We sell court equipment to tennis coaches, small clubs and keen home players, and they keep asking for a ball machine that one person can bring along and run from a phone. I'd like you to design one. Plan on 3,000 a year. It has to sell for about €1,000, so aim for a factory cost under €400 without the battery.

It should throw standard tennis balls (65.4 to 68.6 mm, 56 to 59.4 g) at anything from 20 to 120 km/h, with topspin or backspin, as often as one every 2 seconds. It should hold 100 balls, about 5.8 kg. It must aim at least 15° to each side by itself, and anywhere from a flat drive at 10° to a lob at 40°. It gets used outdoors, on hard courts and clay, with felt dust everywhere and now and then a light shower.

It goes in a car boot, so with the handle stowed keep it within 500 mm long, 360 mm wide and 750 mm high, and under 18 kg without balls and battery. People will wheel it across the club grounds, so the grip should come up to at least 850 mm. They'll also lift it by that grip, and we want the handle rated for 80 kg. The battery is settled: our 25.6 V, 6 Ah lithium pack stays in its own bag beside the machine, and its lead ends in a two-pin GX16 plug. Draw no more than 120 W in normal play.

The designer's answer:

### What a 120 km/h ball asks for
A 58 g ball at 33.3 m/s carries ½ × 0.058 × 33.3² = 32 J. One shot every 2 s is only 16 W on average, but the energy is delivered in a few milliseconds. The machine therefore needs stored energy, and a structure that takes the recoil. The other loads are 5.8 kg of balls on the feeder and a 785 N lift at the grip.

### Two wheels, driven directly
Compressed air would need a compressor and a tank, and it gives no spin. One wheel against a fixed plate gives spin of one kind only, and the ball leaves at half the rim speed: a 120 mm wheel would have to turn at 10,600 rpm. Two counter-rotating 120 mm wheels need 5,300 rpm, and a speed difference between them makes topspin or backspin.

Each wheel sits on the 12 mm shaft of its own 50 W, 6,000 rpm motor, so there is no belt or extra bearing to buy. The rim (about 0.2 kg at 49 mm) and the tread (about 0.15 kg at 56 mm) give 0.001 kg m², or 150 J a wheel at 5,300 rpm. A shot takes about a tenth of the pair's energy and 5% of their speed. At 0.08 N m the motors supply 44 W each, and restore 32 J in about 0.4 s.

The gap between the treads is 46 mm, and slots under the upper motor adjust it by 2 mm each way. A 66 mm ball touches the wheels over about 84 mm of travel, so the mean thrust is 32 J / 0.084 m = 380 N. With a friction of about 0.5, each wheel presses with some 400 N. With its 190 N share of the thrust that makes 440 N, 39.4 mm from the motor's face: 440 × 39.4 / 170 mm³ = 102 MPa in the shaft there, on average. The motor's maker has to confirm shaft and front bearing for the peak, about 1.6 times that.

The hubs are die-cast aluminium, since 6,000 a year carry a die. Rim and bore are turned in one chucking, and the rubber is cured onto the rim.

### A head that pivots near the front
The wheels run 53 mm to one side. If they were central, the 92 mm motors would end 131 mm out, beyond the side walls at 100 mm.

Only the head tilts, from 5 to 45°, so the hopper stays level. With the pivot over the pan axis, a 45° lob would cross the front wall about 370 mm up, and its slot would run into the hopper. With the pivot 134 mm further forward, it crosses at about 267 mm and a 68.6 mm ball passes some 5 mm inside the slot's upper edge.

The recoil acts 65 mm from the pivot: 380 × 0.065 = 25 N m on average, and I allow 40 N m for the peak. The head's own 5.5 kg asks for about 5 N m. A 3 N m worm gearmotor through 10:1 gives 27 N m, after losses, to move it. Locked, its gearbox bears 7 N m, or 70 N m at the head, so no brake is needed. If one pivot bush took the whole thrust, its pressure would be 380 / (8 × 11.6) = 4 MPa.

The motors hang on a 3 mm steel cradle, whose bent bridge and gussets hold it square against the squeeze. A cheek, three spacers, a rolled floor and a deflector complete the chute. It is 72.8 mm wide and 76 mm deep at the upper wheel, so the largest ball runs freely.

### Panning the whole body
If only the head panned, the drop from the feeder would have to follow it and the front opening would grow wide. I turn the whole body ±20° on a footed base plate instead, and no internal wire crosses that joint. A large slewing ring would do it, but the price favours a 6002 bearing on a turned post, with four bought castors running on the plate at 107 mm radius.

Rolling friction is about 1 N m. Bringing 0.45 kg m² to 24°/s in 0.1 s takes about 2 N m. A 1.2 N m worm gearmotor through 5:1 gives 5.4 N m after losses. Dowels set the centres of the pan gears.

### One ball at a time
A funnel with a gate arches and jams. A moulded disc with four 73 mm pockets carries the balls round to a 77 mm hole over the chute. At 10 rpm it drops one every 1.5 s. Even if all 57 N of balls lay on it, friction would ask 57 × 0.5 × 0.067 = 1.9 N m, against 2.2 N m; the finger's drag comes on top and has to be measured. A stainless tongue holds back the second ball, and a soft TPU finger breaks arches. If the disc stalls, the controller runs it the other way.

### Sheet steel inside, ABS outside
At 3,000 a year and this price, I avoid press tools for the frame. Tray, walls, brackets and chute are laser-cut, bent S235 in a few stock thicknesses, powder coated. Gear sectors are laser-cut and hobbed, pinions turned and hobbed.

Shell and hopper are 3 mm ABS mouldings. Vacuum forming needs cheaper tools, but every opening would be trimmed afterwards and the screw bosses added. The hopper's collar simply rests on the shell. The shell's top slopes to the feeder, and a lip there sends rain out by the ball's way.

### The handle
Three nested aluminium tubes a side bring the grip from about 455 to 950 mm. A button pushes one ramped wire, which draws four steel bolts. At 785 N each leg carries 392 N: 392 / (4.4 × 1.9) = 47 MPa shear in a bolt. Grip halves and latch plugs are glass-filled nylon; the brackets are ABS. The lift leaves through the upper bracket's two M5 screws, at 392 / (5 × 4) = 20 MPa on the ABS.

### Wiring
The GX16 socket, a two-pole switch and a lamp sit on the rear panel, with one keyed plug behind it. A self-resetting 9 A fuse protects the single board on the right wall. Wheel-motor leads cross the tilt pivot in loops with 40 mm of slack. The antenna lies under the plastic feed deck, clear of steel.

### Assembly and service
Base and turntable come first, then the left wall, the launch head set up on the bench, the right wall with board and tilt drive, the rear bracket and the feeder. The shell drops over them, followed by panel, axle, wheels and handle. To open the machine, hopper, handle, trolley wheels and panel come off before the shell's three screws. That is slow, and it is the price of a closed cover without hatches.

### Check against the brief
- **Size:** met, about 440 × 320 × 660 mm with the handle in, and 480 × 350 × 740 mm with the hopper that 100 balls need, against 500 × 360 × 750 mm.
- **Mass:** not shown yet. The budget is 14.8 kg; the pieces add up to an estimated 15.9 kg, or 16.3 kg with the larger hopper, against 18 kg. Guards, stronger brake and board cover have still to be weighed.
- **100 balls:** missed. The hopper takes about 74 of 66 mm, heaped. Balls fill about half their space, so a hundred of 68.6 mm need (100 × 0.169 - 74 × 0.15) / 0.5 = 11.6 litres more. On its 0.11 m² that is 105 mm, which is too high, so the rim must rise by 80 mm and the walls flare to about 480 × 350 mm, or 0.13 m². That adds 0.13 × 80 + 0.02 × 250 / 2 = 12.9 litres, to be tried with the largest balls. At 740 mm the machine still fits under 750 mm.
- **Speed:** to be tested. Without slip, 6,000 rpm gives 136 km/h, and 20 km/h needs about 880 rpm.
- **Spin:** to be tested; the wheels' speeds are set separately.
- **Interval:** to be tested with a full hopper; at full speed the disc offers a pocket every 1.5 s.
- **Aim:** met, ±20° against ±15°, and 5 to 45° against 10 to 40°.
- **Grip height:** met, 950 mm against 850 mm.
- **80 kg lift:** to be tested, above all the ABS upper bracket and the nylon sleeves that stop the tubes, which touch 0.25 mm before the bolts do. The middle sleeves hang on two dimples each: 392 / (2 × 4 × 0.6) = 82 MPa, too much for nylon. Before the test, the stop fingers must be shortened so that the bolts take the load first.
- **Battery:** met for the plug. Eight full cells reach 29.2 V, so the main switch, rated for 28 V, must be one with a higher rating. The 120 W limit is to be tested; at that draw the pack lasts 1.3 h.
- **Showers and dust:** missed. The wall behind the board is closed, since a window there would bare 75 cm² of the board's back to spray from the wheel arch. The board's front still needs a cover against spray and felt. How it fits round twelve plugs, whose leads rise up to 60 mm from the board, has to be worked out, and the board's heat has to be checked with both. The whole machine is then to be tested.
- **Phone:** not shown. The antenna is drawn; the app has to be written and its range tested on court.
- **Cost:** not costed; quotes have to show that it stays under €400. Direct drive, bought castors, sheet metal without press tools and the single board serve it.

Weak spots remain. The shot line is 53 mm from the pan axis, so each fast shot puts 380 × 0.053 = 20 N m on that axis for some milliseconds. That is above the pan drive's 10 N m peak, so the body's inertia must absorb much of it; work this out and test it first. If it doesn't, the pan drive needs a gearbox like the tilt's, which would bear 7 × 5 = 35 N m there, and more room for it under the tray. Some of the last balls may stay on the ledge and need a nudge, so its slope of about 3.5° must be made steeper. The lower wheel runs bare near the hem, both wheels lie within a hand's reach through the launch slot and take an estimated 13 s to stop, and the main switch is the only stop. Guards on the head must close both wheels off from below and in the slot, all but the ball's way. To make room for them, the feet's studs are only 10 mm long and the tray's opening reaches further forward: at 45° the lower wheel passes the studs by 13 mm and the opening's edge by 9 mm, where 18 mm studs and an opening 5 mm shorter would leave only 5 and 4 mm. A stronger brake must shorten the stop, but from 6,000 rpm even 0.16 N m, twice what the motors give in play, takes 0.001 × 628 / 0.16 = 4 s. A hand is quicker and still fits through the ball's way, so a warning printed on the shell beside the slot tells people to keep out until the wheels stand still; a risk assessment must settle whether that is enough. The guards' room in the slot, their way past the tab that homes the pan axis, 6 mm under the wheel, and the brake's current have to be worked out. The model that follows has neither the guards nor the stronger brake yet, nor the larger hopper, the board's cover, the shorter stop fingers, the steeper ledge and the switch with a higher rating; all of it must be in before release. When wheeled, the machine clears the ground by only about 13 mm. If that catches on club paths, the rear feet must stand further forward: each 10 mm gives about 5 mm more.

design.py (build123d, millimetres) builds the pieces and their assembly, and ends with product, the parts list, where each made piece names the folder of its shop programs. Its other words: bodies: what moves as one, the first standing still; joins: how the copies of a body hold; joints: a tree, each at 0 in the pose drawn; stops: copies that meet at the end of a range; couples: gears, screws, belts and cables; followers: pushed along until they touch; springs: their two ends; cables: drawn only; order: each copy with the way it comes from, and how far; show: about six seconds of the product at work; prop: only held or worked on; yearly: how many are made in a year; spec: the ratings, loads, sizes and flows of such a product; drives: what moves each axis; tools: tool points with their payload. Part 1 of 3:

FILE: design.py
"""Portable tennis ball machine: a panning body, a tilting two-wheel launch head and a disc feeder under a lift-off hopper."""
import functools
import math
from bisect import bisect
from collections import namedtuple
from itertools import accumulate

from build123d import *

# The machine throws toward -y; the pan axis is the z axis. Its battery travels in a cloth case of its own and plugs into the rear panel.

# ---------------------------------------------------------------- covers
WALL = 3  # moulded ABS
HEM_Z, WAIST_Z, TOP_Z, RIM_Z = 47, 382, 408, 660  # shell's lower edge, its shoulder, its top, hopper rim
REAR_Y, REAR_LEAN = 157, 1.5  # the shell's flat back at the hem, and its draft
FRONT_R, CORNER_R = 322, 24
# z, front, half width, radius of the side, radius of the rear corner
SHELL_ROWS = [(HEM_Z, -205, 152, 690, 57), (158, -197, 148, 690, 57), (270, -178, 142, 690, 57), (WAIST_Z, -144, 134, 690, 57)]
SHELL_WIDEST_Y = -4
# z, front, half width, radius of the side, radius of the rear corner, back, half width and back of the handle channel
HOPPER_ROWS = [(411, -153, 135, 800, 44, 150, 91, 187), (494, -187, 144, 710, 53, 152, 94, 191), (577, -212, 152, 620, 62, 154, 97, 195), (RIM_Z, -231, 159, 550, 71, 156, 100, 199)]
HOPPER_FRONT_R, HOPPER_WIDEST_Y = 282, -26
CHANNEL_R, CHANNEL_BLEND_R, CHANNEL_SPLAY, CHANNEL_FLOOR_Z = 10, 20, 12, 440
# The bevel round the sunken front panel: distance along the wall from the middle of the front, z of its outer and inner edge, depth
SHELL_SWEEP = [(0, 81, 92, 10), (62, 82, 93, 10), (100, 88, 100, 10), (115, 97, 115, 10), (127, 111, 137, 9.5), (138, 136, 169, 8.5), (150, 180, 214, 6.5), (162, 226, 251, 5), (177, 270, 286, 3.5), (204, 319, 327, 2.2), (240, 352, 357, 1), (298, 368, 371, 0)]
HOPPER_SWEEP = [(0, 630, 614, 10), (62, 629, 613, 10), (105, 625, 608, 10), (127, 619, 599, 10), (140, 608, 582, 9), (150, 590, 563, 7), (160, 566, 545, 5.8), (174, 535, 521, 4.4), (191, 503, 494, 3), (212, 474, 468, 1.8), (244, 449, 445, 0.8), (298, 426, 422, 0)]
STRETCHES = (125, 25, 270)  # lengths of half the front, a corner and a side
COLLAR_INSET, COLLAR_PLAY, COLLAR_DRAFT, COLLAR_TOP_Z = 2, 0.7, 2, 402  # play and draft
RIM_STEP = [(-260, RIM_Z), (-242, RIM_Z), (-195, 654), (-117, 651), (-100, 643), (-78, 638), (-45, 637), (225, 637)]  # y, z
SLOT_X, SLOT_W, SLOT_Z, SLOT_R = -54, 94, (93, 311), 25
WINDOWS, WINDOW_H, WINDOW_LEAN, WINDOW_R = [(542, 78), (497, 104), (452, 126)], 20, 18, 6  # z and length of each
HANDLE_CUTOUT, HANDLE_CUTOUT_Y = (162, 30), 164
FEED_Y, FEED_OPENING_R, OPENING_BLEND = 25, 102.5, 2
DRIP_LIP = (2.2, 6.5)  # thickness and depth; it hangs into the feeder's bowl, so that rain leaves by the ball's way
DISH_R, DISH_Z = 175, 403.5  # the top slopes to the feeder, so that the last balls roll in
GATE_LANDS = [(0, -106), (-84, 112), (84, 112)]  # small flats in it, where the mould is fed
ARCH_X, ARCH_R = 112, 63  # wheel arches
AXLE_Y, AXLE_Z = 136, 68
SHELL_SCREW_Z, SIDE_SCREW_STATION = 62, 2.75

# ---------------------------------------------------------------- base and pan axis
THIN, SHEET, PLATE, SECTOR_T = 1.21, 1.9, 3.04, 4.76  # stock steel
FOOT_H, BASE_R, BASE_FRONT = 21, 118, -106
FRONT_FOOT, REAR_FOOT = (67, -119), (83, 95)  # the rear pair stands ahead of the axle: the trolley wheels take over at 15 degrees of lean
FLAG_W, FLAG_Z, FOOT_STUD = 43, 41, 10  # the upturned tab homes the pan axis and passes 6 under the launch wheel; the short studs pass 13 under it
BASE_Z = FOOT_H + PLATE
CASTOR_R, CASTOR_ANGLE, ROLLER_D, CASTOR_HOLES = 107, 25, 40, 28  # four rollers carry the body on the base plate
MODULE, BACKLASH, PINION_TEETH, PAN_TEETH, TILT_TEETH = 1.5, 0.15, 18, 90, 180
PINION_HUB, PINION_FACE, PINION_WALL, PINION_GAP = 6, 6, 5.5, 3.5  # the hub sits on the end of the shaft's flat
PAN_RANGE, PAN_DRIVE_ANGLE, PAN_STOP_R, PAN_MOTOR_Z, OVERTRAVEL = 20, 112, 57, 40.5, 1
PAN_SPAN = PAN_RANGE + 10  # of the sector's teeth, each way
POST_D, POST_SPIGOT_D, BEARING, HOUSING_D, HOUSING_H = 22, 14, (15, 32, 9), 56, 14  # bearing 6002
POST_PLAY, DOWEL, DOWEL_HOLE = 0.04, (4, 8), 4.1  # a reamed sector and four dowels hold the pan gears' centres within 0.2
# Worm gearmotors: gearbox and its middle from the shaft; screw holes and their thread; pilot; motor; shaft, its length and its flat from the axis
Worm = namedtuple("Worm", "box middle holes screw pilot motor shaft")
SMALL_WORM = Worm((46, 32, 21.5), 8, [(-9, -9), (-9, 9), (24, -9), (24, 9)], 3, 10, (24, 30.8), (6, 14, 2.5))  # JGY-370: pan and feed
LARGE_WORM = Worm((58, 40, 33), 11, [(-11, -14), (-11, 14), (29, -14), (29, 14)], 4, 14, (31, 57), (8, 15, 3.5))  # 5840-31ZY: tilt, where it takes each shot's recoil

# ---------------------------------------------------------------- chassis
TRAY_Z, TRAY_HALF, TRAY_BACK, TAB_W = 72, 118, 118, 20
TRAY_TOP = TRAY_Z + SHEET
UPRIGHT_X, DECK_Z, FLANGE_X, FLANGE_SCREW_X = 100, 365, 118, 111
UPRIGHT_FEET, DECK_FLANGE = [(-140, -82), (68, 114)], (-32, 82)  # from y to y
LINING_GAP = 0.1  # between the shell and the steel that it is screwed to
BACK_HALF, BACK_TOP, WING_SPAN, WING_ANGLE = 66, 327, (60, 292), 25  # rear bracket; heights run up the shell's back from the hem
AXLE_D, AXLE_HALF, AXLE_TAP = 10, 151.5, 15
BOARD, BOARD_R, BOARD_AT, BOARD_LIFT = (190, 84, 1.6), 3, (67, 230), 10
BOARD_HOLES = [(x, y) for x in (-90, 0, 90) for y in (-37, 37)]
PANEL, PANEL_H, PANEL_SCREWS, PANEL_OPENING, PANEL_OPENING_R = (54, 86), 145, (43, 74), (30, 76), 6
LAMP_H, SWITCH_H, SOCKET_H = 167, 143, 118
TONGUE, TONGUE_X, COUPLER = (20, 40, 24), -3, (12, 24, 8)  # width, reach and drop of the tongue behind the panel; the receptacle in it: side, length, and how far it stands out
GUIDE_X, GUIDE_Y, GUIDE_Z, GUIDE_FLANGE = -8, (-22, 102), (212, 304, 340), 22  # the ball guide: its side wall's place and span, its lowest edge, and the foot and top of its strap
ANTENNA = (40, 8, 0.4)

# ---------------------------------------------------------------- launch head; its x runs back, y up and z across the machine
PIVOT, ELEVATION, ELEVATIONS = (-134, 135), 15, (5, 45)  # the pivot lies far forward, so that a 45 degree lob clears the slot
WHEEL_X, WHEEL_D, WHEEL_W, RIM_R, NIP, NIP_ADJUST = -53, 120, 52, 52, 46, 2
LOWER = (26, -18)
UPPER = (LOWER[0], LOWER[1] + WHEEL_D + NIP)
MOTOR_D, MOTOR_L, MOTOR_SHAFT, MOTOR_PILOT, MOTOR_PCD = 58, 92, (12, 42, 5.5), 22, 38  # wheel motor
CHUTE_HALF, FLOOR_R, FLOOR_ANGLES, FLOOR_TAIL = 36.4, 136, (-63, -3), 62  # the chute runs round the upper wheel's axis
CHUTE_R, TIE_R, TIE_ANGLES, SPACER_AF, SPACER_TAP = 151, 145, (-64, -24, 4), 8, 12
CHUTE_FLAT = 142  # its back is cut away here, to clear the tray at the highest elevation
CRADLE_X, CHEEK_X = WHEEL_X + CHUTE_HALF, -WHEEL_X + CHUTE_HALF  # the inner faces of the motor plate and the cheek
SECTOR_X = CHEEK_X + PLATE - SECTOR_T  # and of the sector
BRIDGE, SECTOR_SCREWS = (19, 111), [(8, 38), (8, 94), (26, 66)]
GUSSET_PAST, GUSSET_TOE, GUSSET_RISE, GUSSET_R = 23, 12, 45, 20  # the bridge's bend runs past each motor's axis, and a gusset rises from each end of it
SHIELD_R, SHIELD_ANGLES, TAB_FLAT, TAB = 63.5, (10, 75), 14, 10  # deflector and chute floor have a flat at each tab
TILT_DRIVE_ANGLE, TILT_STOP_R, PIN_D, PIN_L, PIVOT_HOLE_D, BUSH_D, BUSH_BORE = 25, 110, 8, 12, 6.1, 12, 8.03
TILT_HOME = 6  # here the sector's lower edge passes its sensor at 10 degrees of elevation
TILT_SPAN = (TILT_DRIVE_ANGLE + ELEVATIONS[0] - 7, TILT_DRIVE_ANGLE + ELEVATIONS[1] + 7)  # of the sector's teeth
SET_SCREW_Z, BOSS_D, KEY_HOLE_D = 29.5, 24, 9
TREAD_LIP, TREAD_CHAMFER = (2.5, 3), 2  # the rubber wraps each edge of the rim: thickness and depth

# ---------------------------------------------------------------- feeder
BALL_D = 66  # ITF type 2
POCKET_R, POCKET_D, DROP_D, DROP_ANGLE = 60, 73, 77, 202
BOWL_R, BOWL_TOP, DECK_EARS, DISC_R, DISC_LIFT, DISC_H, DISC_T = 106, DISH_Z - WALL - 1, 44, 100.5, 6.5, 32, 2.5
KERB = (44, 29, 2)  # keeps water off the gearbox's shaft and screws
FEED_HUB_AF, FEED_HUB_SPAN, SHAFT_PLAY = 16, (PINION_GAP, 14.3), 0.02
DECK_RIB, DECK_RIB_AT = (1.8, 14), 19  # thickness and depth; from the feeder's axis
GUARD_W, GUARD_FOOT, GUARD_LEG, GUARD_TONGUE, GUARD_SLOPE = 40, (108.5, 124.5), 33, 55, 6  # its foot's span is measured from the feeder's axis
GUARD_HOLES, GUARD_BOSS = [(117.5, -11), (117.5, 11)], (9, 3.3, 392, 405.2)  # the shell's bosses for it: diameter, hole, foot and top
STIRRER_D, STIRRER_FLAT, STIRRER_AT, STIRRER_PILOT = 11, 4, 23, (3.2, 11)  # the stirrer's foot has a flat toward the disc's middle, and a hole for its screw
STIRRER_KNEE, STIRRER_KNEE_R, STIRRER_LEAN, STIRRER_ARM = 56, 30, 30, 80  # it stands upright until it is above the guard, then leans out
STIRRER_SOCKET, STIRRER_PLAY = 14, 0.15  # the socket's depth, and its play a side at the mouth
LARGE_WASHER = (6.4, 18, 1.6)  # ISO 7093, M6

# ---------------------------------------------------------------- trolley wheels and handle
TYRE_D, TYRE_W, TRACK_X, HUB_R, HUB_W, SPOKES, SIPES = 120, 32, 137, 39, 28, 5, 24
TUBE_X, TUBE_OUT, TUBE_WALL, SLIDE_PLAY = 63, 14, 1, 0.2
OUTER, MIDDLE, INNER = (26, 20, 4), (22, 16, 3), (18, 12, 2)  # tube sections and their corner radii
OUTER_SPAN, MIDDLE_TOP, INNER_TOP = (3, 331), 615, 642
LOWER_BRACKET, UPPER_BRACKET, BRACKET_SCREW_X, BRACKET_SCREW_H, BRACKET_BAR = (0, 36), (300, 336), 33, (20, 317), 4
TUBE_SOCKET, SOCKET_WALL, SOCKET_RIB, BAR_ARCH = (38, 32, 6), 2.4, 1.6, (80, 9)  # ribs seat each tube in its socket; span and rise of the arch under the lower bar
DRAIN = (14, 8, 3)  # in the floor of each lower socket
SLEEVE_L, SLEEVE_LIP, PLUG_L, PLUG_SPIGOT, BOLT_H = 10, 2, 28, 18, 12
STOP_L, PLUG_PIN, DIMPLE = 30, (-4, 9, 3), (4, 0.6, 3)  # the plugs' stop fingers keep the tubes overlapping; x, z and size of a plug's pin
INNER_TRAVEL = 235
MIDDLE_FOOT, INNER_FOOT = OUTER_SPAN[1] - SLEEVE_L - STOP_L, MIDDLE_TOP - SLEEVE_L - STOP_L - INNER_TRAVEL  # where the tubes end and their latch plugs begin
MIDDLE_TRAVEL = MIDDLE_FOOT - PLUG_L - OUTER_SPAN[0]
GRIP_W, GRIP_D, GRIP_BAR, GRIP_LEG, GRIP_WALL = 151, 24, 24, 25, 2.5
GRIP_FOOT, GRIP_TOP = MIDDLE_TOP + SLEEVE_LIP, 668
GRIP_SCREW, GRIP_BOSS_D = (TUBE_X - 3.5, 629), 6.2  # the front half's bosses pass through the tubes
BUTTON, BUTTON_STROKE = (32, 13), 6
WIRE_D, WIRE_X, WIRE_H, WIRE_R, WIRE_POINT, JOG, JOG_ANGLE = 3, 2, 659, 5, 0.8, 2, 25  # release wire
SPRING_WIRES = {"latch": 0.4, "button": 0.6}
BOLT, BOLT_NOSE, BOLT_THROW, LATCH_SPRING, LATCH_WINDOW = (10, 7.5), (0.9, 4.4), JOG - 0.2, (4, 7.8), (5.6, 2.4)


# ================================================================ places
def at(point, axis=(0, 0, 1), x=None):
    return Plane(point, x_dir=x, z_dir=axis).location


def polar(radius, angle, centre=(0, 0)):
    return centre[0] + radius * math.cos(math.radians(angle)), centre[1] + radius * math.sin(math.radians(angle))


def behind(places, grip):
    """Where the nuts sit for screws at these places."""
    return [p * Pos(0, 0, -grip) * Rot(180, 0, 0) for p in places]


def lifted(places, height):
    return [p * Pos(0, 0, height) for p in places]


def corners(length, width):
    return [(i * length / 2, j * width / 2) for i in (-1, 1) for j in (-1, 1)]


SIDES, UP, DOWN = (-1, 1), (0, 0, 1), (0, 0, -1)
HEAD = at((0, *PIVOT), (1, 0, 0), (0, 1, 0)) * Rot(0, 0, -ELEVATION)
BACK = Pos(0, REAR_Y, HEM_Z) * Rot(REAR_LEAN, 0, 0) * at((0, 0, 0), (0, 1, 0), (-1, 0, 0))  # on the shell's back: y up, z out
HANDLE = Pos(0, REAR_Y, HEM_Z) * Rot(REAR_LEAN, 0, 0) * Pos(0, TUBE_OUT, 0)
LEGS = [HANDLE * Rot(0, 0, turn) * Pos(TUBE_X, 0, 0) for turn in (180, 0)]  # x points outward
FEEDER = Pos(0, FEED_Y, DECK_Z)
PAN_SECTOR = Pos(0, 0, BASE_Z) * Rot(0, 0, PAN_DRIVE_ANGLE)
PAN_MOTOR = at((*polar(MODULE * (PAN_TEETH + PINION_TEETH) / 2, PAN_DRIVE_ANGLE), PAN_MOTOR_Z), DOWN, (1, 0, 0))
TILT_MOTOR = at((UPRIGHT_X + SHEET, *polar(MODULE * (TILT_TEETH + PINION_TEETH) / 2, TILT_DRIVE_ANGLE, PIVOT)), (-1, 0, 0), DOWN)
FEED_MOTOR = FEEDER * Rot(0, 0, DROP_ANGLE - 180)
GEARMOTORS = [(PAN_MOTOR, SMALL_WORM, SHEET), (TILT_MOTOR, LARGE_WORM, SHEET), (FEED_MOTOR, SMALL_WORM, WALL)]  # each with the wall that carries it
GEAR_SHAFTS = [PAN_MOTOR * Rot(0, 0, -PAN_DRIVE_ANGLE + 180 / PINION_TEETH), TILT_MOTOR * Rot(0, 0, 180 / PINION_TEETH - TILT_DRIVE_ANGLE + 90), FEED_MOTOR * Rot(0, 0, 45)]  # turned into mesh
PINIONS = lifted(GEAR_SHAFTS[:2], PINION_GAP)
DISC = GEAR_SHAFTS[2] * Pos(0, 0, DISC_LIFT)
STIRRER = Rot(0, 0, 45) * Pos(STIRRER_AT, 0, DISC_H)  # on the disc, in the line of a rib
WHEEL_SHAFTS = [HEAD * at((*c, CRADLE_X + PLATE), DOWN, (-1, 0, 0)) for c in (LOWER, UPPER)]
WHEEL_MOTORS = [shaft * Rot(0, 0, turn) for shaft, turn in zip(WHEEL_SHAFTS, (90, 270))]  # their leads point to each other
WHEELS = [HEAD * Pos(*c, WHEEL_X) * Rot(0, 0, 180) for c in (LOWER, UPPER)]
TROLLEY_WHEELS = [at((s * TRACK_X, AXLE_Y, AXLE_Z), (s, 0, 0), UP) for s in SIDES]
CASTORS = [Rot(0, 0, a) * Pos(CASTOR_R, 0, 0) for a in (CASTOR_ANGLE, 180 - CASTOR_ANGLE, 180 + CASTOR_ANGLE, -CASTOR_ANGLE)]
FEET = [Pos(s * x, y, FOOT_H) for s in SIDES for x, y in (FRONT_FOOT, REAR_FOOT)]
PIVOTS = [at((s * (CHEEK_X + PLATE), *PIVOT), (s, 0, 0)) for s in SIDES]
BOARD_PLACE = at((UPRIGHT_X + SHEET - BOARD_LIFT, *BOARD_AT), (-1, 0, 0), UP)
BOARD_POSTS = [BOARD_PLACE * Pos(*p) for p in BOARD_HOLES]
GUARD = Pos(0, FEED_Y, GUARD_BOSS[3]) * Rot(0, 0, DROP_ANGLE)
ANTENNA_PLACE = at((45, -50, DECK_Z), DOWN, (1, 0, 0))  # under the plastic deck, 30 from any steel, with only the shell between it and the player
SENSOR, SENSOR_HOLES, SENSOR_EYE, SENSOR_SEAT, SENSOR_DROP = (28, 12, 6), (-9, 0), 9, 3.4, 25  # flat sensors: size, screws and eye along them, screw seat
PAN_SENSOR = at((SENSOR_EYE, BASE_FRONT - 1.5 * PLATE, TRAY_TOP - SENSOR_DROP), DOWN, (-1, 0, 0))
TILT_SENSOR = at((UPRIGHT_X, *polar(56, TILT_HOME, PIVOT)), (-1, 0, 0), (0, *polar(1, TILT_HOME)))
DROP = polar(POCKET_R, DROP_ANGLE, (0, FEED_Y))
BEAM_SENSORS = [at((s * (UPRIGHT_X + SHEET), DROP[1] + SENSOR_EYE, DECK_Z - 32), (s, 0, 0), (0, -1, 0)) for s in SIDES]
GROMMET_D, GROMMETS = 20, [Pos(34, 72, TRAY_Z), at((UPRIGHT_X, 10, 302), (1, 0, 0))]  # cable ways


def sensor_screws(*sensors):
    return [sensor * Pos(x, 0, SENSOR_SEAT) for sensor in sensors for x in SENSOR_HOLES]


# Screws: each place lies under the head, z toward the head.
TRAY_SCREWS = [Pos(s * FLANGE_SCREW_X, y, TRAY_TOP + SHEET) for s in SIDES for a, b in UPRIGHT_FEET for y in (a + 9, b - 9)]
DECK_SCREWS = [FEEDER * Pos(*p, WALL) for p in corners(2 * FLANGE_SCREW_X, 2 * DECK_EARS)]
HAT = (-52, 50, 36, 96)  # the pan motor's bracket: its legs' inner faces in x, its edges in y
HAT_SCREWS = [Pos(x, y, TRAY_TOP) for x in (HAT[0] - 12, HAT[1] + 12) for y in (HAT[2] + 12, HAT[3] - 12)]
HOUSING_SCREWS = [Pos(*polar(22, a), TRAY_TOP) for a in (0, 90, 180, 270)]
HAT_DOWELS, HOUSING_DOWELS = [Pos(x, (HAT[2] + HAT[3]) / 2, TRAY_TOP) for x in (HAT[0] - 12, HAT[1] + 12)], [Pos(*polar(22, a), TRAY_TOP) for a in (-45, 45)]
CASTOR_SCREWS = [c * Pos(0, s * CASTOR_HOLES / 2, TRAY_TOP) for c in CASTORS for s in SIDES]
PAN_SECTOR_HOLES = [(28, -8), (28, 8)]
PAN_SECTOR_SCREWS = [PAN_SECTOR * at((*p, -PLATE), DOWN) for p in PAN_SECTOR_HOLES]
PAN_STOP = Pos(*polar(PAN_STOP_R, PAN_DRIVE_ANGLE), PAN_MOTOR_Z)
TILT_STOP = at((UPRIGHT_X + SHEET, *polar(TILT_STOP_R, TILT_DRIVE_ANGLE, PIVOT)), (1, 0, 0))
WING_SCREWS = [at((s * (UPRIGHT_X + SHEET), *tuple((BACK * Pos(0, h, -32)).position)[1:]), (s, 0, 0)) for s in SIDES for h in (WING_SPAN[0] + 12, WING_SPAN[0] + 30, WING_SPAN[1] - 10)]
BRACKET_SCREWS = [BACK * Pos(s * BRACKET_SCREW_X, h, BRACKET_BAR) for h in BRACKET_SCREW_H for s in SIDES]
PANEL_PLACE = BACK * Pos(0, PANEL_H, 0)
PANEL_FIXINGS = [PANEL_PLACE * Pos(*p, SHEET) for p in corners(*PANEL_SCREWS)]
GEARBOX_SCREWS = [[m * Pos(*p, t) for p in worm.holes] for m, worm, t in GEARMOTORS]
GUARD_SCREWS = [GUARD * Pos(*p, SHEET) for p in GUARD_HOLES]
GUIDE_SCREWS = [at((-UPRIGHT_X - SHEET, GUIDE_Y[1] - 14, z), (-1, 0, 0)) for z in (GUIDE_Z[1] + 8, GUIDE_Z[2] - 8)]
MOTOR_HOLES = [polar(MOTOR_PCD / 2, a) for a in (45, 135, 225, 315)]
MOTOR_SCREWS = [m * Pos(*p, PLATE) for m in WHEEL_MOTORS for p in MOTOR_HOLES]
TILT_SECTOR_SCREWS = [HEAD * Pos(*p, CHEEK_X + PLATE) for p in SECTOR_SCREWS]
TIES = [polar(TIE_R, a, UPPER) for a in TIE_ANGLES]
TIE_SCREWS = [[HEAD * at((*p, WHEEL_X + s * (CHUTE_HALF + PLATE)), (0, 0, s)) for p in TIES] for s in SIDES]

# Cable clips, by the piece that they stick to: z leaves that face and x runs along the cable
MOTOR_CLIPS = {"Tilt sector-1": [HEAD * at((*p, SECTOR_X), DOWN, polar(1, -20)) for p in ((66, 38), (64, 68))], "Tray-1": [at((x, 22, TRAY_TOP), UP, (0, 1, 0)) for x in (72, 50)]}
GEAR_CLIPS = {"Right upright-1": [at((UPRIGHT_X + SHEET, 35, 195), (1, 0, 0), UP)]}
SENSOR_CLIPS = {"Tray-1": [at((42, y, TRAY_Z), DOWN, (0, 1, 0)) for y in (-60, 10)], "Right upright-1": [at((UPRIGHT_X, y, 99), (-1, 0, 0), (0, 1, 0)) for y in (-70, 0)],
                "Feed deck-1": [at((-8, 100, DECK_Z), DOWN, (1, 0, 0)), at((80, -15, DECK_Z), DOWN, (0, -1, 0))]}
MOTOR_LEAD_D, GEAR_LEAD_D, SENSOR_LEAD_D = 5.5, 4, 3
CLIP_SIZES = [("Large", MOTOR_LEAD_D, MOTOR_CLIPS), ("Medium", GEAR_LEAD_D, GEAR_CLIPS), ("Small", SENSOR_LEAD_D, SENSOR_CLIPS)]


# ================================================================ features used throughout
def pierce(places, diameter, length=16):
    """Holes in the piece being built, along z of each place."""
    with Locations(*places):
        Cylinder(diameter / 2, length, mode=Mode.SUBTRACT)


def outline(points, radii=None):
    """A flat outline through points; radii rounds the corners at some of them, by their number."""
    with BuildSketch() as shape:
        Polygon(*points, align=None)
        for k, radius in (radii or {}).items():
            fillet(shape.vertices().sort_by_distance(points[k])[0], radius)
    return shape.sketch


def flange(plane, a, b, angle, t, length, shape=None, radius=None, rounds=None):
    """Bends the sheet that lies on plane along the edge a-b, toward its left and up by angle, and adds a flange. Gives the flange's plane: x along the bend, y away from it."""
    a, b = plane.from_local_coords(a), plane.from_local_coords(b)
    start, width = Plane(a, x_dir=b - a, z_dir=plane.z_dir), (b - a).length
    centre = t + (radius or t) if angle > 0 else -(radius or t)
    section = Face(Wire.make_polygon([start.from_local_coords(p) for p in ((0, 0, 0), (width, 0, 0), (width, 0, t), (0, 0, t))]))
    add(Solid.revolve(section, abs(angle), Axis(start.from_local_coords((0, 0, centre)), start.x_dir * angle)))
    end = Plane(start.location * Pos(0, 0, centre) * Rot(angle, 0, 0) * Pos(0, 0, -centre))
    if length:
        extrude(end * outline(shape or [(0, 0), (width, 0), (width, length), (0, length)], rounds), t, dir=end.z_dir)
    return end


def turned(profile, edges=None):
    """Revolves a profile of (radius, z) about z in the piece being built."""
    revolve(Plane.XZ * outline(profile, edges), Axis.Z)


def tooth_gaps(teeth, first, last):
    """Involute gaps between the angles first and last, for a wheel that has a tooth on its x axis."""
    pitch = MODULE * teeth / 2
    base, root, tip = pitch * math.cos(math.radians(20)), pitch - 1.25 * MODULE, pitch + 1.3 * MODULE
    involute = lambda r: math.tan(a := math.acos(min(base / r, 1))) - a
    flank = lambda r: polar(r, math.degrees((math.pi * MODULE / 2 + BACKLASH) / (2 * pitch) + involute(r) - involute(pitch)))
    start = max(base, root)
    with BuildSketch() as gap:
        with BuildLine():
            Spline([flank(start + (tip - start) * (k / 4) ** 1.5) for k in range(5)])
            Polyline((root, 0), flank(root), *[flank(start)] * (start > root))
            Line(flank(tip), (flank(tip)[0], 0))
            mirror(about=Plane.XZ)
        make_face()
        fillet([v for v in gap.vertices() if v.X < root and abs(v.Y) > 0.1], 0.3 * MODULE)
    return [Rot(0, 0, a) * gap.face() for k in range(-teeth, teeth) if first < (a := (k + 0.5) * 360 / teeth) < last]


def arc_slot(radius, first, last, width):
    with BuildSketch() as slot:
        SlotArc(Edge.make_three_point_arc(*(polar(radius, a) for a in (first, (first + last) / 2, last))), width)
    return slot.sketch


def rounded(section, grow=0):
    with BuildSketch() as shape:
        RectangleRounded(section[0] + 2 * grow, section[1] + 2 * grow, section[2] + grow)
    return shape.sketch


def drafted(shape, plane, depth, taper, mode=Mode.ADD):
    """Extrudes a sketch from a plane, with draft, in the piece being built."""
    for face in (plane * shape).faces():
        face = face if face.normal_at().dot(plane.z_dir) * depth > 0 else -face
        add(Solid.extrude_taper(face, face.normal_at() * abs(depth), taper), mode=mode)


BOTTOM, TOP = (Align.CENTER, Align.CENTER, Align.MIN), (Align.CENTER, Align.CENTER, Align.MAX)
CLEAR = {3: 3.4, 4: 4.5, 5: 5.5, 6: 6.6, 8: 9}
CLINCH_HOLE = {3: 4.2, 4: 5.4, 5: 6.4}


# ================================================================ covers
def through(rows, x):
    """The values at x on the polynomials through rows (x, a, b, ...)."""
    weights = [math.prod((x - o[0]) / (r[0] - o[0]) for o in rows if o is not r) for r in rows]
    return [sum(w * r[i] for w, r in zip(weights, rows)) for i in range(1, len(rows[0]))]


def eased(rows, x):
    """The values at x on smooth curves through rows (x, a, b, ...) that never overshoot them."""
    x = min(x, rows[-1][0])
    k = min(bisect([r[0] for r in rows], x), len(rows) - 1) - 1
    rate = lambda j, i: (rows[j + 1][i] - rows[j][i]) / (rows[j + 1][0] - rows[j][0]) if 0 <= j < len(rows) - 1 else 0
    slope = lambda j, i: 2 * p * q / (p + q) if (p := rate(j - 1, i)) * (q := rate(j, i)) > 0 else 0
    h = rows[k + 1][0] - rows[k][0]
    t = (x - rows[k][0]) / h
    return [(1 - t) ** 2 * ((1 + 2 * t) * rows[k][i] + t * h * slope(k, i)) + t * t * ((3 - 2 * t) * rows[k + 1][i] + (t - 1) * h * slope(k + 1, i)) for i in range(1, len(rows[0]))]


def bevel(sweep, station):
    return eased(sweep, sum(length * min(max(station - k, 0), 1) for k, length in enumerate(STRETCHES)))


def bezier(points, t):
    return points[0] if len(points) == 1 else bezier([a + (b - a) * t for a, b in zip(points, points[1:])], t)


def plan_arcs(front, front_r, half, widest, side_r, rear_r, back):
    """Half a cover's plan, from the middle of the front: arcs (x, y, radius, from angle, to angle) of front, corner, side and rear corner."""
    fy, sx = front + front_r, half - side_r
    apart = math.hypot(sx, widest - fy)
    a = math.atan2(widest - fy, sx) + math.acos((apart**2 + (front_r - CORNER_R) ** 2 - (side_r - CORNER_R) ** 2) / (2 * apart * (front_r - CORNER_R)))
    cx, cy = (front_r - CORNER_R) * math.cos(a), fy + (front_r - CORNER_R) * math.sin(a)
    b, c = math.atan2(cy - widest, cx - sx), math.asin((back - rear_r - widest) / (side_r - rear_r))
    return [(0, fy, front_r, -math.pi / 2, a), (cx, cy, CORNER_R, a, b), (sx, widest, side_r, b, c), (sx + (side_r - rear_r) * math.cos(c), back - rear_r, rear_r, c, math.pi / 2)]


def on_plan(arcs, station, z, out=0):
    """The point at a station along the arcs and the flat back that follows them, moved outward by out."""
    k = min(int(station), len(arcs) - 1)
    x, y, r, a, b = arcs[k]
    if station > len(arcs):
        return Vector(x * (len(arcs) + 1 - station), y + r + out, z)
    a += (b - a) * (station - k)
    return Vector(x + (r + out) * math.cos(a), y + (r + out) * math.sin(a), z)


def shell_wall(station, z, out=0):
    front, half, side_r, rear_r = through(SHELL_ROWS, z)
    back = REAR_Y - (z - HEM_Z) * math.tan(math.radians(REAR_LEAN))
    return on_plan(plan_arcs(front, FRONT_R, half, SHELL_WIDEST_Y, side_r, rear_r, back), station, z, out)


def waist(station, z, inset):
    """The shell's plan at its shoulder, drawn in by inset, at any height."""
    return shell_wall(station, WAIST_Z, -inset) + Vector(0, 0, z - WAIST_Z)


def hopper_wall(station, z, out=0):
    """Stations 4 to 5 blend into the handle channel, 5 to 6 are its side, 6 to 7 its corner and 7 to 8 its back."""
    front, half, side_r, rear_r, back, channel_half, channel_back = through(HOPPER_ROWS, z)
    *arcs, (x, y, r, start, _) = plan_arcs(front, HOPPER_FRONT_R, half, HOPPER_WIDEST_Y, side_r, rear_r, back)
    cx, cy, splay = channel_half - CHANNEL_R, channel_back - CHANNEL_R, math.radians(CHANNEL_SPLAY)
    reach = r + CHANNEL_BLEND_R
    leave = splay + math.acos(((cx - x) * math.cos(splay) + (cy - y) * math.sin(splay) + CHANNEL_R + CHANNEL_BLEND_R) / reach)
    arcs += [(x, y, r, start, leave), (x + reach * math.cos(leave), y + reach * math.sin(leave), -CHANNEL_BLEND_R, leave, splay), None, (cx, cy, CHANNEL_R, splay, math.pi / 2)]
    if 5 <= station < 6:
        return bezier([on_plan(arcs[:5], 5, z, out), on_plan(arcs, 6, z, out)], station - 5)
    return on_plan(arcs, station, z, out)


def stations(*counts):
    """Stations along half a plan: so many on each stretch, closer toward the front corner, where the bevel climbs."""
    return [k + (i / n) ** {0: 0.7, 2: 1.4}.get(k, 1) for k, n in enumerate(counts) for i in range(n)] + [len(counts)]


def skin(bands, columns, wall):
    """A solid lofted through bands (surface(station, t), number of sections), listed upward and mirrored about x = 0; wall: how far inside them."""
    def normal(surface, u, t, e=1e-4):
        along = surface(min(u + e, columns[-1]), t) - surface(max(u - e, 0), t)
        n = along.normalized().cross((surface(u, t + e) - surface(u, t - e)).normalized()).normalized()
        return Vector(0, n.Y, n.Z) if u in (0, columns[-1]) else n

    def point(k, u, t):
        n = normal(bands[k][0], u, t)
        if t == 1 and k + 1 < len(bands):
            m = normal(bands[k + 1][0], u, 0)
            n = (n + m) / (1 + n.dot(m))
        elif (k, t) in ((0, 0), (len(bands) - 1, 1)) and abs(n.Z) < 0.9:
            n = Vector(n.X, n.Y) / (1 - n.Z**2)
        return bands[k][0](u, t) - n * wall

    ring = lambda half: [*(Vector(-p.X, p.Y, p.Z) for p in half[:0:-1]), *half[:-1]]
    guide = ring([bands[len(bands) // 2][0](u, 1) for u in columns])
    knots = [0, *accumulate(math.hypot(b.X - a.X, b.Y - a.Y) for a, b in zip(guide, guide[1:] + guide[:1]))]
    section = lambda k, t: Wire([Edge.make_spline(ring([point(k, u, t) for u in columns]), periodic=True, parameters=knots)])
    last = section(0, 0)
    faces = [Face(last)]
    for k, (_, count) in enumerate(bands):
        wires = [last, *(section(k, i / (count - 1)) for i in range(1, count))]
        faces += Shell.make_loft(wires).faces()
        last = wires[-1]
    return Solid(Shell([*faces, Face(last)])).fix()


@functools.cache
def shell_skin(wall=0):
    """The shell's outside, or its inside, which is the mould's core; it runs 12 past the hem."""
    sweep, foot = functools.partial(bevel, SHELL_SWEEP), COLLAR_INSET + WALL + COLLAR_PLAY
    spigot = lambda u, z, more=0: waist(u, z, foot + (z - WAIST_Z) * math.tan(math.radians(COLLAR_DRAFT)) + more)
    return skin([
        (lambda u, t: shell_wall(u, HEM_Z - 12 + t * (sweep(u)[0] - HEM_Z + 12), sweep(u)[2]), 7),  # skirt
        (lambda u, t: shell_wall(u, sweep(u)[0] + t * (sweep(u)[1] - sweep(u)[0]), sweep(u)[2] * (1 - t)), 3),  # bevel
        (lambda u, t: shell_wall(u, sweep(u)[1] + t * (WAIST_Z - 5 - sweep(u)[1])), 7),  # front panel
        (lambda u, t: bezier([shell_wall(u, WAIST_Z - 5), waist(u, WAIST_Z, 0), waist(u, WAIST_Z, foot - 1)], t), 5),  # shoulder
        (lambda u, t: bezier([waist(u, WAIST_Z, foot - 1), spigot(u, WAIST_Z), spigot(u, WAIST_Z + 1)], t), 4),
        (lambda u, t: spigot(u, WAIST_Z + 1 + t * (TOP_Z - WAIST_Z - 8)), 2),  # spigot for the hopper's collar
        (lambda u, t: bezier([spigot(u, TOP_Z - 7), spigot(u, TOP_Z), spigot(u, TOP_Z, 7)], t), 5),
    ], stations(12, 7, 20, 8, 5), wall)


@functools.cache
def hopper_skin(wall=0):
    """The hopper's outside, or its inside, which is the mould's core; it runs 12 past both ends."""
    sweep = functools.partial(bevel, HOPPER_SWEEP)
    below = lambda u: eased([(0, 0), (1, 1), (2, 2), (3, 3), (4, 3.6), (5, 3.75), (6, 3.85), (7, 4), (8, 5)], u)[0] if u > 3 else u
    collar = lambda u, z: waist(below(u), z, COLLAR_INSET - (z - WAIST_Z) * math.tan(math.radians(COLLAR_DRAFT)))
    rise = lambda u: eased([(0, 0), (3.5, 0), (6.5, CHANNEL_FLOOR_Z - 416), (8, CHANNEL_FLOOR_Z - 416)], u)[0]  # the channel's floor slopes up
    flare = lambda u: 416 + rise(u)
    inner, outer = (lambda u: sweep(u)[1] + rise(u)), (lambda u: sweep(u)[0] + rise(u))
    return skin([
        (lambda u, t: collar(u, WAIST_Z - 12 + t * (COLLAR_TOP_Z - WAIST_Z + 12)), 2),
        (lambda u, t: bezier([collar(u, COLLAR_TOP_Z), collar(u, COLLAR_TOP_Z + 5 + rise(u) / 3), hopper_wall(u, flare(u) - 11 - rise(u) / 2), hopper_wall(u, flare(u))], t), 9),
        (lambda u, t: hopper_wall(u, flare(u) + t * (inner(u) - flare(u))), 7),  # front panel
        (lambda u, t: hopper_wall(u, inner(u) + t * (outer(u) - inner(u)), sweep(u)[2] * t), 3),  # bevel
        (lambda u, t: hopper_wall(u, outer(u) + t * (RIM_Z + 12 - outer(u)), sweep(u)[2]), 7),  # rim band
    ], stations(12, 7, 20, 5, 3, 3, 4, 7), wall)


def skirt_seat(station):
    """The place of a screw on the shell's skirt, square to the wall."""
    point = lambda du, dz: shell_wall(station + du, SHELL_SCREW_Z + dz, bevel(SHELL_SWEEP, station + du)[2])
    along = (point(0.001, 0) - point(-0.001, 0)).normalized() if station else Vector(1, 0, 0)
    return point(0, 0), along.cross(point(0, 1) - point(0, -1)).normalized()


(front_seat, front_normal), (side_seat, side_normal) = skirt_seat(0), skirt_seat(SIDE_SCREW_STATION)
SHELL_SCREWS = [at(front_seat, front_normal), *(at((s * side_seat.X, side_seat.Y, side_seat.Z), (s * side_normal.X, side_normal.Y, side_normal.Z)) for s in SIDES)]


def window_outline(z, length):
    with BuildSketch() as window:
        with Locations((0, z)):
            Trapezoid(length + WINDOW_H * math.tan(math.radians(WINDOW_LEAN)), WINDOW_H, 90 - WINDOW_LEAN)
        fillet(window.vertices(), WINDOW_R)
    return window.sketch


def rim_line():
    """The hopper's rim seen from the side, in y and z."""
    with BuildLine() as rim:
        Line(RIM_STEP[:2])
        Spline(RIM_STEP[1:4])
        Spline(RIM_STEP[3:7], tangents=[(1, -0.5), (1, 0)])
        Line(RIM_STEP[6:])
    return rim.wire()


def above_rim():
    with BuildPart() as room:
        with BuildSketch(Plane.YZ):
            with BuildLine():
                add(rim_line())
                Polyline(RIM_STEP[-1], (RIM_STEP[-1][0], RIM_Z + 40), (RIM_STEP[0][0], RIM_Z + 40), RIM_STEP[0])
            make_face()
        extrude(amount=200, both=True)
    return room.part


def hopper_openings():
    """The three windows, and the handle's way through the channel's floor."""
    with BuildPart() as windows:
        with BuildSketch(Plane.XZ.offset(120)):
            add([window_outline(z, length) for z, length in WINDOWS])
        extrude(amount=140)
    with BuildPart() as cutout:
        with BuildSketch(Plane.XY.offset(COLLAR_TOP_Z)):
            with Locations((0, HANDLE_CUTOUT_Y)):
                RectangleRounded(*HANDLE_CUTOUT, 8)
        extrude(amount=CHANNEL_FLOOR_Z - COLLAR_TOP_Z)
    return windows.part, cutout.part


def make_hopper():
    with BuildPart() as hopper:
        add(hopper_skin())
        add(hopper_skin(WALL), mode=Mode.SUBTRACT)
        Box(600, 600, 2 * WAIST_Z, mode=Mode.SUBTRACT)
        for opening in (above_rim(), *hopper_openings()):
            add(opening, mode=Mode.SUBTRACT)
    return hopper.part


def shell_openings():
    """The launch slot, the panel's opening and both wheel arches, by the side that they face."""
    with BuildPart() as slot:
        with BuildSketch(Plane.XZ.offset(120)):
            with Locations((SLOT_X, sum(SLOT_Z) / 2)):
                RectangleRounded(SLOT_W, SLOT_Z[1] - SLOT_Z[0], SLOT_R)
        extrude(amount=130)
    with BuildPart() as panel:
        with BuildSketch(Plane.XZ.offset(20 - REAR_Y)):
            with Locations((0, PANEL_PLACE.position.Z)):
                RectangleRounded(*PANEL_OPENING, PANEL_OPENING_R)
        extrude(amount=-60)
    with BuildPart() as arch:
        with BuildSketch(Plane.YZ.offset(ARCH_X)):
            with Locations((AXLE_Y, AXLE_Z)):
                Circle(ARCH_R)
        extrude(amount=90)
    return {"-Y": slot.part, "+Y": panel.part, "+X": arch.part, "-X": mirror(arch.part, Plane.YZ, mode=Mode.PRIVATE)}


def dish_z(radius):
    return DISH_Z + (TOP_Z - DISH_Z) * (radius - FEED_OPENING_R) / (DISH_R - FEED_OPENING_R)


@functools.cache
def shell_form(wall=0):
    """The skin with the dish in its top, the lip of the feeder's opening, and two bosses for the feed guard."""
    r, rim, (lip, drop), (boss, hole, foot, top) = FEED_OPENING_R, DISH_R + 15, DRIP_LIP, GUARD_BOSS
    with BuildPart() as dish:
        beyond = [(rim, dish_z(rim) - wall), (0, dish_z(rim))]
        if wall:
            turned([(0, DISH_Z - wall), (r, DISH_Z - wall), (r + 0.1, DISH_Z - drop), (r + lip - 0.1, DISH_Z - drop), (r + lip, DISH_Z - wall), *beyond])
        else:
            turned([(0, DISH_Z - OPENING_BLEND), (r, DISH_Z - OPENING_BLEND), (r, DISH_Z), *beyond], {2: OPENING_BLEND})
    with BuildPart() as form:
        add(shell_skin(wall))
        add(Pos(0, FEED_Y) * dish.part, mode=Mode.SUBTRACT)
        with Locations(*(GUARD * Pos(p) for p in GUARD_HOLES)):
            if wall:
                Cone(boss / 2 - 0.2, boss / 2, top - foot, align=TOP, mode=Mode.SUBTRACT)
            else:
                Cylinder(boss / 2 + 2, top - DISH_Z, align=TOP)
                Cylinder(hole / 2, top - foot - 1.4, align=TOP, mode=Mode.SUBTRACT)
        if not wall:
            with Locations(*((*p, TOP_Z) for p in GATE_LANDS)):
                Cone(3, 2.2, TOP_Z - DISH_Z, align=TOP)
    return form.part


def make_shell():
    with BuildPart() as shell:
        add(shell_form())
        add(shell_form(WALL), mode=Mode.SUBTRACT)
        Box(600, 600, 2 * HEM_Z, mode=Mode.SUBTRACT)
        for opening in shell_openings().values():
            add(opening, mode=Mode.SUBTRACT)
        pierce([Pos(0, FEED_Y, DISH_Z)], 2 * FEED_OPENING_R)
        pierce(SHELL_SCREWS + PANEL_FIXINGS, CLEAR[4])
        pierce(BRACKET_SCREWS, CLEAR[5])
    return shell.part


# ================================================================ base and pan axis
def make_base_plate():
    with BuildPart() as base:
        with BuildSketch(Plane.XY.offset(FOOT_H)) as plan:
            Circle(BASE_R)
            with Locations((0, BASE_FRONT)):
                Rectangle(2 * BASE_R, 40, align=(Align.CENTER, Align.MAX), mode=Mode.SUBTRACT)
            for x, y, _ in (p.position for p in FEET):
                SlotCenterPoint((x / 2, y / 2), (x, y), 34)
            fillet(plan.vertices().filter_by(lambda v: math.hypot(v.X, v.Y) < BASE_R + 1), 8)
        extrude(amount=PLATE)
        height = FLAG_Z - BASE_Z - PLATE
        flange(Plane.XY.offset(FOOT_H), (FLAG_W / 2, BASE_FRONT), (-FLAG_W / 2, BASE_FRONT), 90, PLATE, height, [(0, 0), (FLAG_W, 0), (FLAG_W / 2 + 3, height), (FLAG_W / 2 - 3, height)])
        pierce([Pos(0, 0, FOOT_H)], POST_SPIGOT_D + 0.3)
        pierce(FEET, 6)  # tapped: the bare studs stand through the plate, and their thread carries no load
        pierce(PAN_SECTOR_SCREWS, CLEAR[5])
    return base.part


def make_pan_sector(hobbed=True):
    tip, half = MODULE * (PAN_TEETH / 2 + 1), PAN_SPAN
    with BuildPart() as sector:
        with BuildSketch():
            with BuildLine():
                ThreePointArc(polar(tip, -half), (tip, 0), polar(tip, half))
                Polyline(polar(tip, half), polar(tip - 8, half + 4), polar(19, 110))
                ThreePointArc(polar(19, 110), (-19, 0), polar(19, -110))
                Polyline(polar(19, -110), polar(tip - 8, -half - 4), polar(tip, -half))
            make_face()
            if hobbed:
                add(tooth_gaps(PAN_TEETH, -half - 1, half + 1), mode=Mode.SUBTRACT)
            add(arc_slot(PAN_STOP_R, -PAN_RANGE - OVERTRAVEL, PAN_RANGE + OVERTRAVEL, 5.6), mode=Mode.SUBTRACT)
            Circle(POST_D / 2, mode=Mode.SUBTRACT)
            with Locations(*PAN_SECTOR_HOLES):
                Circle(CLEAR[5] / 2, mode=Mode.SUBTRACT)
        extrude(amount=SECTOR_T)
    return sector.part


POST_SHOULDER = TRAY_Z - BEARING[2] - BASE_Z
POST_R, POST_TOP, POST_TAPS = (POST_D - POST_PLAY) / 2, POST_SHOULDER + BEARING[2] - 0.2, (18, 15)
POST_PROFILE = [(POST_SPIGOT_D / 2 - 0.5, -2.7), (POST_SPIGOT_D / 2, -2.2), (POST_SPIGOT_D / 2, 0), (POST_R - 0.5, 0), (POST_R, 0.5), (POST_R, POST_SHOULDER - 1.5),
                (POST_R - 1.5, POST_SHOULDER), (BEARING[0] / 2, POST_SHOULDER), (BEARING[0] / 2, POST_TOP - 0.6), (BEARING[0] / 2 - 0.6, POST_TOP)]


def make_pan_post():
    with BuildPart() as post:
        turned([(0, -2.7), *POST_PROFILE, (0, POST_TOP)])
        with Locations((0, 0, -2.7)):
            Cylinder(4, POST_TAPS[0], align=BOTTOM, mode=Mode.SUBTRACT)
        with Locations((0, 0, POST_TOP)):
            Cylinder(3, POST_TAPS[1], align=TOP, mode=Mode.SUBTRACT)
    return post.part


HOUSING_LIP_D = 28


def make_bearing_housing():
    seat, outside = BEARING[1] / 2, HOUSING_D / 2
    with BuildPart() as housing:
        turned([(seat + 0.6, 0), (outside - 0.5, 0), (outside, -0.5), (outside, -HOUSING_H), (HOUSING_LIP_D / 2, -HOUSING_H), (HOUSING_LIP_D / 2, -BEARING[2]), (seat, -BEARING[2]), (seat, -0.6)])
        pierce(lifted(HOUSING_SCREWS, -TRAY_TOP), 4, 40)
        pierce(lifted(HOUSING_DOWELS, -TRAY_TOP), DOWEL[0], 40)
    return housing.part


def flatted_bore(shaft):
    """Slips over a gearmotor's flatted shaft."""
    with BuildSketch() as bore:
        Circle(shaft[0] / 2 + SHAFT_PLAY)
        with Locations((shaft[2] + SHAFT_PLAY, 0)):
            Rectangle(2, 8, align=(Align.MIN, Align.CENTER), mode=Mode.SUBTRACT)
    return bore.sketch


def pinion(shaft):
    hub, tip, top = shaft[0] / 2 + PINION_WALL, MODULE * (PINION_TEETH / 2 + 1), PINION_HUB + PINION_FACE
    with BuildPart() as piece:
        turned([(0, 0), (hub - 0.4, 0), (hub, 0.4), (hub, PINION_HUB), (tip, PINION_HUB), (tip, top - 0.5), (tip - 0.5, top), (0, top)])
        extrude(flatted_bore(shaft), top, mode=Mode.SUBTRACT)
        with BuildSketch(Plane.XY.offset(PINION_HUB)):
            add(tooth_gaps(PINION_TEETH, 0, 360))
        extrude(amount=PINION_FACE, mode=Mode.SUBTRACT)
        pierce([at((6, 0, PINION_HUB / 2), (1, 0, 0))], 3, 10)
    return piece.part


def make_pinion():
    return pinion(SMALL_WORM.shaft)


def make_tilt_pinion():
    return pinion(LARGE_WORM.shaft)


def make_pan_motor_bracket():
    x0, x1, y0, y1 = HAT
    floor = Plane.XY.offset(PAN_MOTOR_Z - SHEET)
    with BuildPart() as bracket:
        extrude(floor * outline([(x0 + SHEET, y0), (x1 - SHEET, y0), (x1 - SHEET, y1), (x0 + SHEET, y1)]), SHEET)
        for edge in (((x0 + SHEET, y0), (x0 + SHEET, y1)), ((x1 - SHEET, y1), (x1 - SHEET, y0))):
            height = TRAY_Z - PAN_MOTOR_Z - 3 * SHEET
            leg = flange(floor, *edge, 90, SHEET, height)
            flange(leg, (0, height), (y1 - y0, height), -90, SHEET, 15)
        pierce([PAN_MOTOR], SMALL_WORM.pilot)
        pierce(HAT_DOWELS, DOWEL[0])
        pierce(GEARBOX_SCREWS[0], CLEAR[3])
        pierce(HAT_SCREWS, CLINCH_HOLE[4])
        pierce([PAN_STOP], CLINCH_HOLE[5])
    return bracket.part

# ================================================================ chassis
def make_tray():
    tabs = []
    for seat in map(Plane, SHELL_SCREWS):  # each tab lies along the shell's skirt
        out = Vector(seat.z_dir.X, seat.z_dir.Y).normalized()
        depth = WALL + LINING_GAP + 2 * SHEET + seat.z_dir.Z * (TRAY_Z - SHEET - SHELL_SCREW_Z)
        middle, along = seat.origin - out * (depth / seat.z_dir.dot(out)), Vector(-out.Y, out.X) * TAB_W / 2
        tabs.append([((middle + s * along).X, (middle + s * along).Y) for s in SIDES] + [90 - math.degrees(math.asin(seat.z_dir.Z))])
    front, _, side = tabs
    half = [front[1], (TAB_W / 2, -198), (84, -195), (TRAY_HALF, -172), (TRAY_HALF, 0), (side[0][0] - 6, side[0][1] - 0.4), side[0], side[1], (TRAY_HALF, side[1][1] + 8), (TRAY_HALF, TRAY_BACK)]
    floor = Plane.XY.offset(TRAY_Z)
    with BuildPart() as tray:
        with BuildSketch(floor):
            add(outline(half + [(-x, y) for x, y in half[::-1]], {k: 4 for n in (1, 2, 3, 4, 8, 9) for k in (n, 19 - n)}))
            left, right = WHEEL_X - WHEEL_W / 2 - 5, CRADLE_X + PLATE + 4  # the lower wheel runs in this; at a high elevation its motor and the cradle dip in too
            well = [(left, -190), (right, -190), (right, -143), (CHEEK_X - 6, -143), (CHEEK_X - 6, -118), (right, -118), (right, -60),
                    (2 * WHEEL_X - left, -60), (2 * WHEEL_X - left, -34), (left, -34)]  # 25 clear where the tread runs up into it, so that it draws no finger in
            add(outline(well, dict.fromkeys(range(10), 5)), mode=Mode.SUBTRACT)
            Circle(HOUSING_LIP_D / 2, mode=Mode.SUBTRACT)
        extrude(amount=SHEET)
        for a, b, angle in tabs:
            flange(floor, b, a, -angle, SHEET, 16)
        pierce(SHELL_SCREWS + TRAY_SCREWS, CLINCH_HOLE[4], 12)
        pierce(HAT_SCREWS + HOUSING_SCREWS + CASTOR_SCREWS, CLEAR[4])
        pierce(HAT_DOWELS + HOUSING_DOWELS, DOWEL_HOLE)
        pierce(sensor_screws(PAN_SENSOR), CLINCH_HOLE[3], 70)
        pierce(GROMMETS[:1], GROMMET_D)
    return tray.part


# The left wall is also the side of the ball's way, so its one window keeps below that. The right wall is closed behind the board, against spray.
UPRIGHT_WINDOWS = {-1: [[(-70, 112), (70, 112), (70, 150), (0, 200), (-50, 258), (-100, 180)]], 1: [[(-50, 110), (16, 110), (16, 152), (-12, 146)]]}


def upright(side):
    """A side wall of the chassis, in y and z; side is -1 on the left and 1 on the right."""
    low, high = TRAY_TOP + 2 * SHEET, DECK_Z - 2 * SHEET
    (a, b), (c, d) = UPRIGHT_FEET
    wall = Plane.YZ.offset(UPRIGHT_X if side > 0 else -UPRIGHT_X - SHEET)
    edge = [(a, low), (b, low), (b, low + 14), (c, low + 14), (c, low), (d, low), (d, low + 8), (TRAY_BACK + 4, low + 8), (TRAY_BACK + 4, AXLE_Z - 11.5), (AXLE_Y + 11.5, AXLE_Z - 11.5), (AXLE_Y + 11.5, low + 10), (124, high - 12),
            (DECK_FLANGE[1], high - 12), (DECK_FLANGE[1], high), (DECK_FLANGE[0], high), (DECK_FLANGE[0], high - 12), (PIVOT[0] - 18, PIVOT[1] + 22), (PIVOT[0] - 18, PIVOT[1] - 20), (a, low + 12)]
    with BuildPart() as piece:
        with BuildSketch(wall):
            add(outline(edge, {2: 5, 3: 5, 6: 3, 7: 3, 8: 10, 9: 11, 11: 8, 12: 4, 15: 8, 16: 20, 17: 20}))
            for window in UPRIGHT_WINDOWS[side]:
                add(outline(window, dict.fromkeys(range(len(window)), 8)), mode=Mode.SUBTRACT)
        extrude(amount=SHEET)
        reach = FLANGE_X - UPRIGHT_X - 2 * SHEET
        for y0, y1 in UPRIGHT_FEET:
            flange(wall, (y1, low), (y0, low), 90 * side, SHEET, reach)
        flange(wall, (DECK_FLANGE[0], high), (DECK_FLANGE[1], high), 90 * side, SHEET, reach)
        pierce(TRAY_SCREWS + WING_SCREWS, CLEAR[4])
        pierce(DECK_SCREWS, CLINCH_HOLE[4])
        pierce(PIVOTS, BUSH_D, 30)
        pierce([at((0, AXLE_Y, AXLE_Z), (1, 0, 0))], AXLE_D + 0.3, 300)
        pierce(sensor_screws(*BEAM_SENSORS), CLINCH_HOLE[3])
        pierce([s * Pos(SENSOR_EYE, 0, 0) for s in BEAM_SENSORS], 4.5)
        if side > 0:
            pierce([TILT_MOTOR], LARGE_WORM.pilot)
            pierce(GEARBOX_SCREWS[1], CLEAR[LARGE_WORM.screw])
            pierce([TILT_STOP], CLINCH_HOLE[5])
            pierce(BOARD_POSTS + sensor_screws(TILT_SENSOR), CLINCH_HOLE[3], 30)
            pierce(GROMMETS[1:], GROMMET_D)
        else:
            pierce(GUIDE_SCREWS, CLEAR[4])
    return piece.part


def make_left_upright():
    return upright(-1)


def make_right_upright():
    return upright(1)


def make_ball_guide():
    """With the left upright it walls in the room between the drop hole and the chute, at every elevation."""
    (front, back), (lowest, low, high) = GUIDE_Y, GUIDE_Z
    left, right, wall = 2 * THIN - UPRIGHT_X, GUIDE_X - THIN, Plane.XZ.offset(-back - THIN)
    with BuildPart() as guide:
        extrude(wall * outline([(left, low), (right, low), (right, high), (left, high)]), THIN, dir=wall.z_dir)
        flange(wall, (left, low), (left, high), 90, THIN, GUIDE_FLANGE, rounds={2: 4, 3: 4})
        length = back - THIN - front
        side = [(0, 0), (high - low, 0), (high - low, 8), (high - lowest, 20), (high - lowest, 54), (high - low + 8, length), (14, length), (14, 80), (0, 60)]  # clear of the upper motor below, and of the beam above
        flange(wall, (right, high), (right, low), 90, THIN, length, side, rounds=dict.fromkeys(range(2, 9), 5))
        pierce(GUIDE_SCREWS, CLINCH_HOLE[4])
    return guide.part


def make_rear_bracket():
    """Lies against the inside of the shell's back; x across, y up it, z = 0 its front face."""
    low, high = WING_SPAN
    wing = (UPRIGHT_X - BACK_HALF - 2 * SHEET) / math.cos(math.radians(WING_ANGLE))
    with BuildPart() as bracket:
        with BuildSketch():
            with Locations((0, 2)):
                RectangleRounded(2 * BACK_HALF, BACK_TOP - 2, 12, align=(Align.CENTER, Align.MIN))
            with Locations((0, PANEL_H)):
                RectangleRounded(*PANEL_OPENING, 1, mode=Mode.SUBTRACT)
            with Locations((0, 245)):
                RectangleRounded(80, 84, 10, mode=Mode.SUBTRACT)
        extrude(amount=SHEET)
        for edge in (((-BACK_HALF, low), (-BACK_HALF, high)), ((BACK_HALF, high), (BACK_HALF, low))):
            slope = flange(Plane.XY, *edge, -WING_ANGLE, SHEET, wing)
            flange(slope, (0, wing), (high - low, wing), WING_ANGLE - 90, SHEET, 19)
        width, reach, drop = TONGUE
        tongue = flange(Plane.XY, (TONGUE_X + width / 2, TONGUE_ROOT), (TONGUE_X - width / 2, TONGUE_ROOT), -90, SHEET, reach)
        flange(tongue, (0, reach), (width, reach), 90, SHEET, drop, rounds={2: 3, 3: 3})
        with Locations(REAR_BRACKET.inverse() * COUPLING):
            Box(COUPLER[0] + 0.2, COUPLER[0] + 0.2, 4 * SHEET, mode=Mode.SUBTRACT)
        pierce([REAR_BRACKET.inverse() * p for p in PANEL_FIXINGS + WING_SCREWS], CLINCH_HOLE[4], 20)
        pierce([REAR_BRACKET.inverse() * p for p in BRACKET_SCREWS], CLINCH_HOLE[5], 20)
    return bracket.part


BACK_GRIP = WALL + LINING_GAP + SHEET
REAR_BRACKET = BACK * Pos(0, 0, -BACK_GRIP)
TONGUE_ROOT = PANEL_H + PANEL_OPENING[1] / 2
COUPLING = REAR_BRACKET * Pos(TONGUE_X, TONGUE_ROOT - 3 * SHEET - 13, -TONGUE[1] - 2 * SHEET)
SWITCH_CUTOUT = (22.2, 19.2)


def make_rear_panel():
    with BuildPart() as panel:
        with BuildSketch():
            RectangleRounded(*PANEL, 4)
            with Locations(*corners(*PANEL_SCREWS)):
                Circle(CLEAR[4] / 2, mode=Mode.SUBTRACT)
            with Locations((0, LAMP_H - PANEL_H)):
                Circle(4.1, mode=Mode.SUBTRACT)
            with Locations((0, SWITCH_H - PANEL_H)):
                Rectangle(*SWITCH_CUTOUT, mode=Mode.SUBTRACT)
            with Locations((0, SOCKET_H - PANEL_H)):
                Circle(8.1, mode=Mode.SUBTRACT)  # GX16 socket
        extrude(amount=SHEET)
    return panel.part


def make_main_board():
    with BuildPart() as board:
        with BuildSketch():
            RectangleRounded(*BOARD[:2], BOARD_R)
            with Locations(*BOARD_HOLES):
                Circle(1.6, mode=Mode.SUBTRACT)
        extrude(amount=BOARD[2])
    return board.part


# ================================================================ launch head
TAIL_TAB = FLOOR_TAIL - 14  # along the tail, from the floor's heel


def tab_slots():
    """The slots in both side plates that take the tabs of the deflector and the chute floor; the floor's thinner tabs lie against the slots' outer sides."""
    tabs = [(SHIELD_R, SHEET, a, 0) for a in SHIELD_ANGLES] + [(FLOOR_R, THIN, FLOOR_ANGLES[0], 0), (FLOOR_R, THIN, FLOOR_ANGLES[1], TAIL_TAB)]
    with BuildSketch() as slots:
        for radius, t, angle, along in tabs:
            with Locations(Pos(UPPER) * Rot(0, 0, angle) * Pos(radius + t - SHEET / 2, along)):
                Rectangle(SHEET + 0.4, TAB + 0.3)
    return slots.sketch


def chute_relief():
    with BuildSketch() as relief:
        with Locations(Pos(UPPER) * Rot(0, 0, ELEVATIONS[1] + OVERTRAVEL - 90) * Pos(CHUTE_FLAT, 0)):
            Rectangle(10, 110, align=(Align.MIN, Align.CENTER))
    return relief.sketch
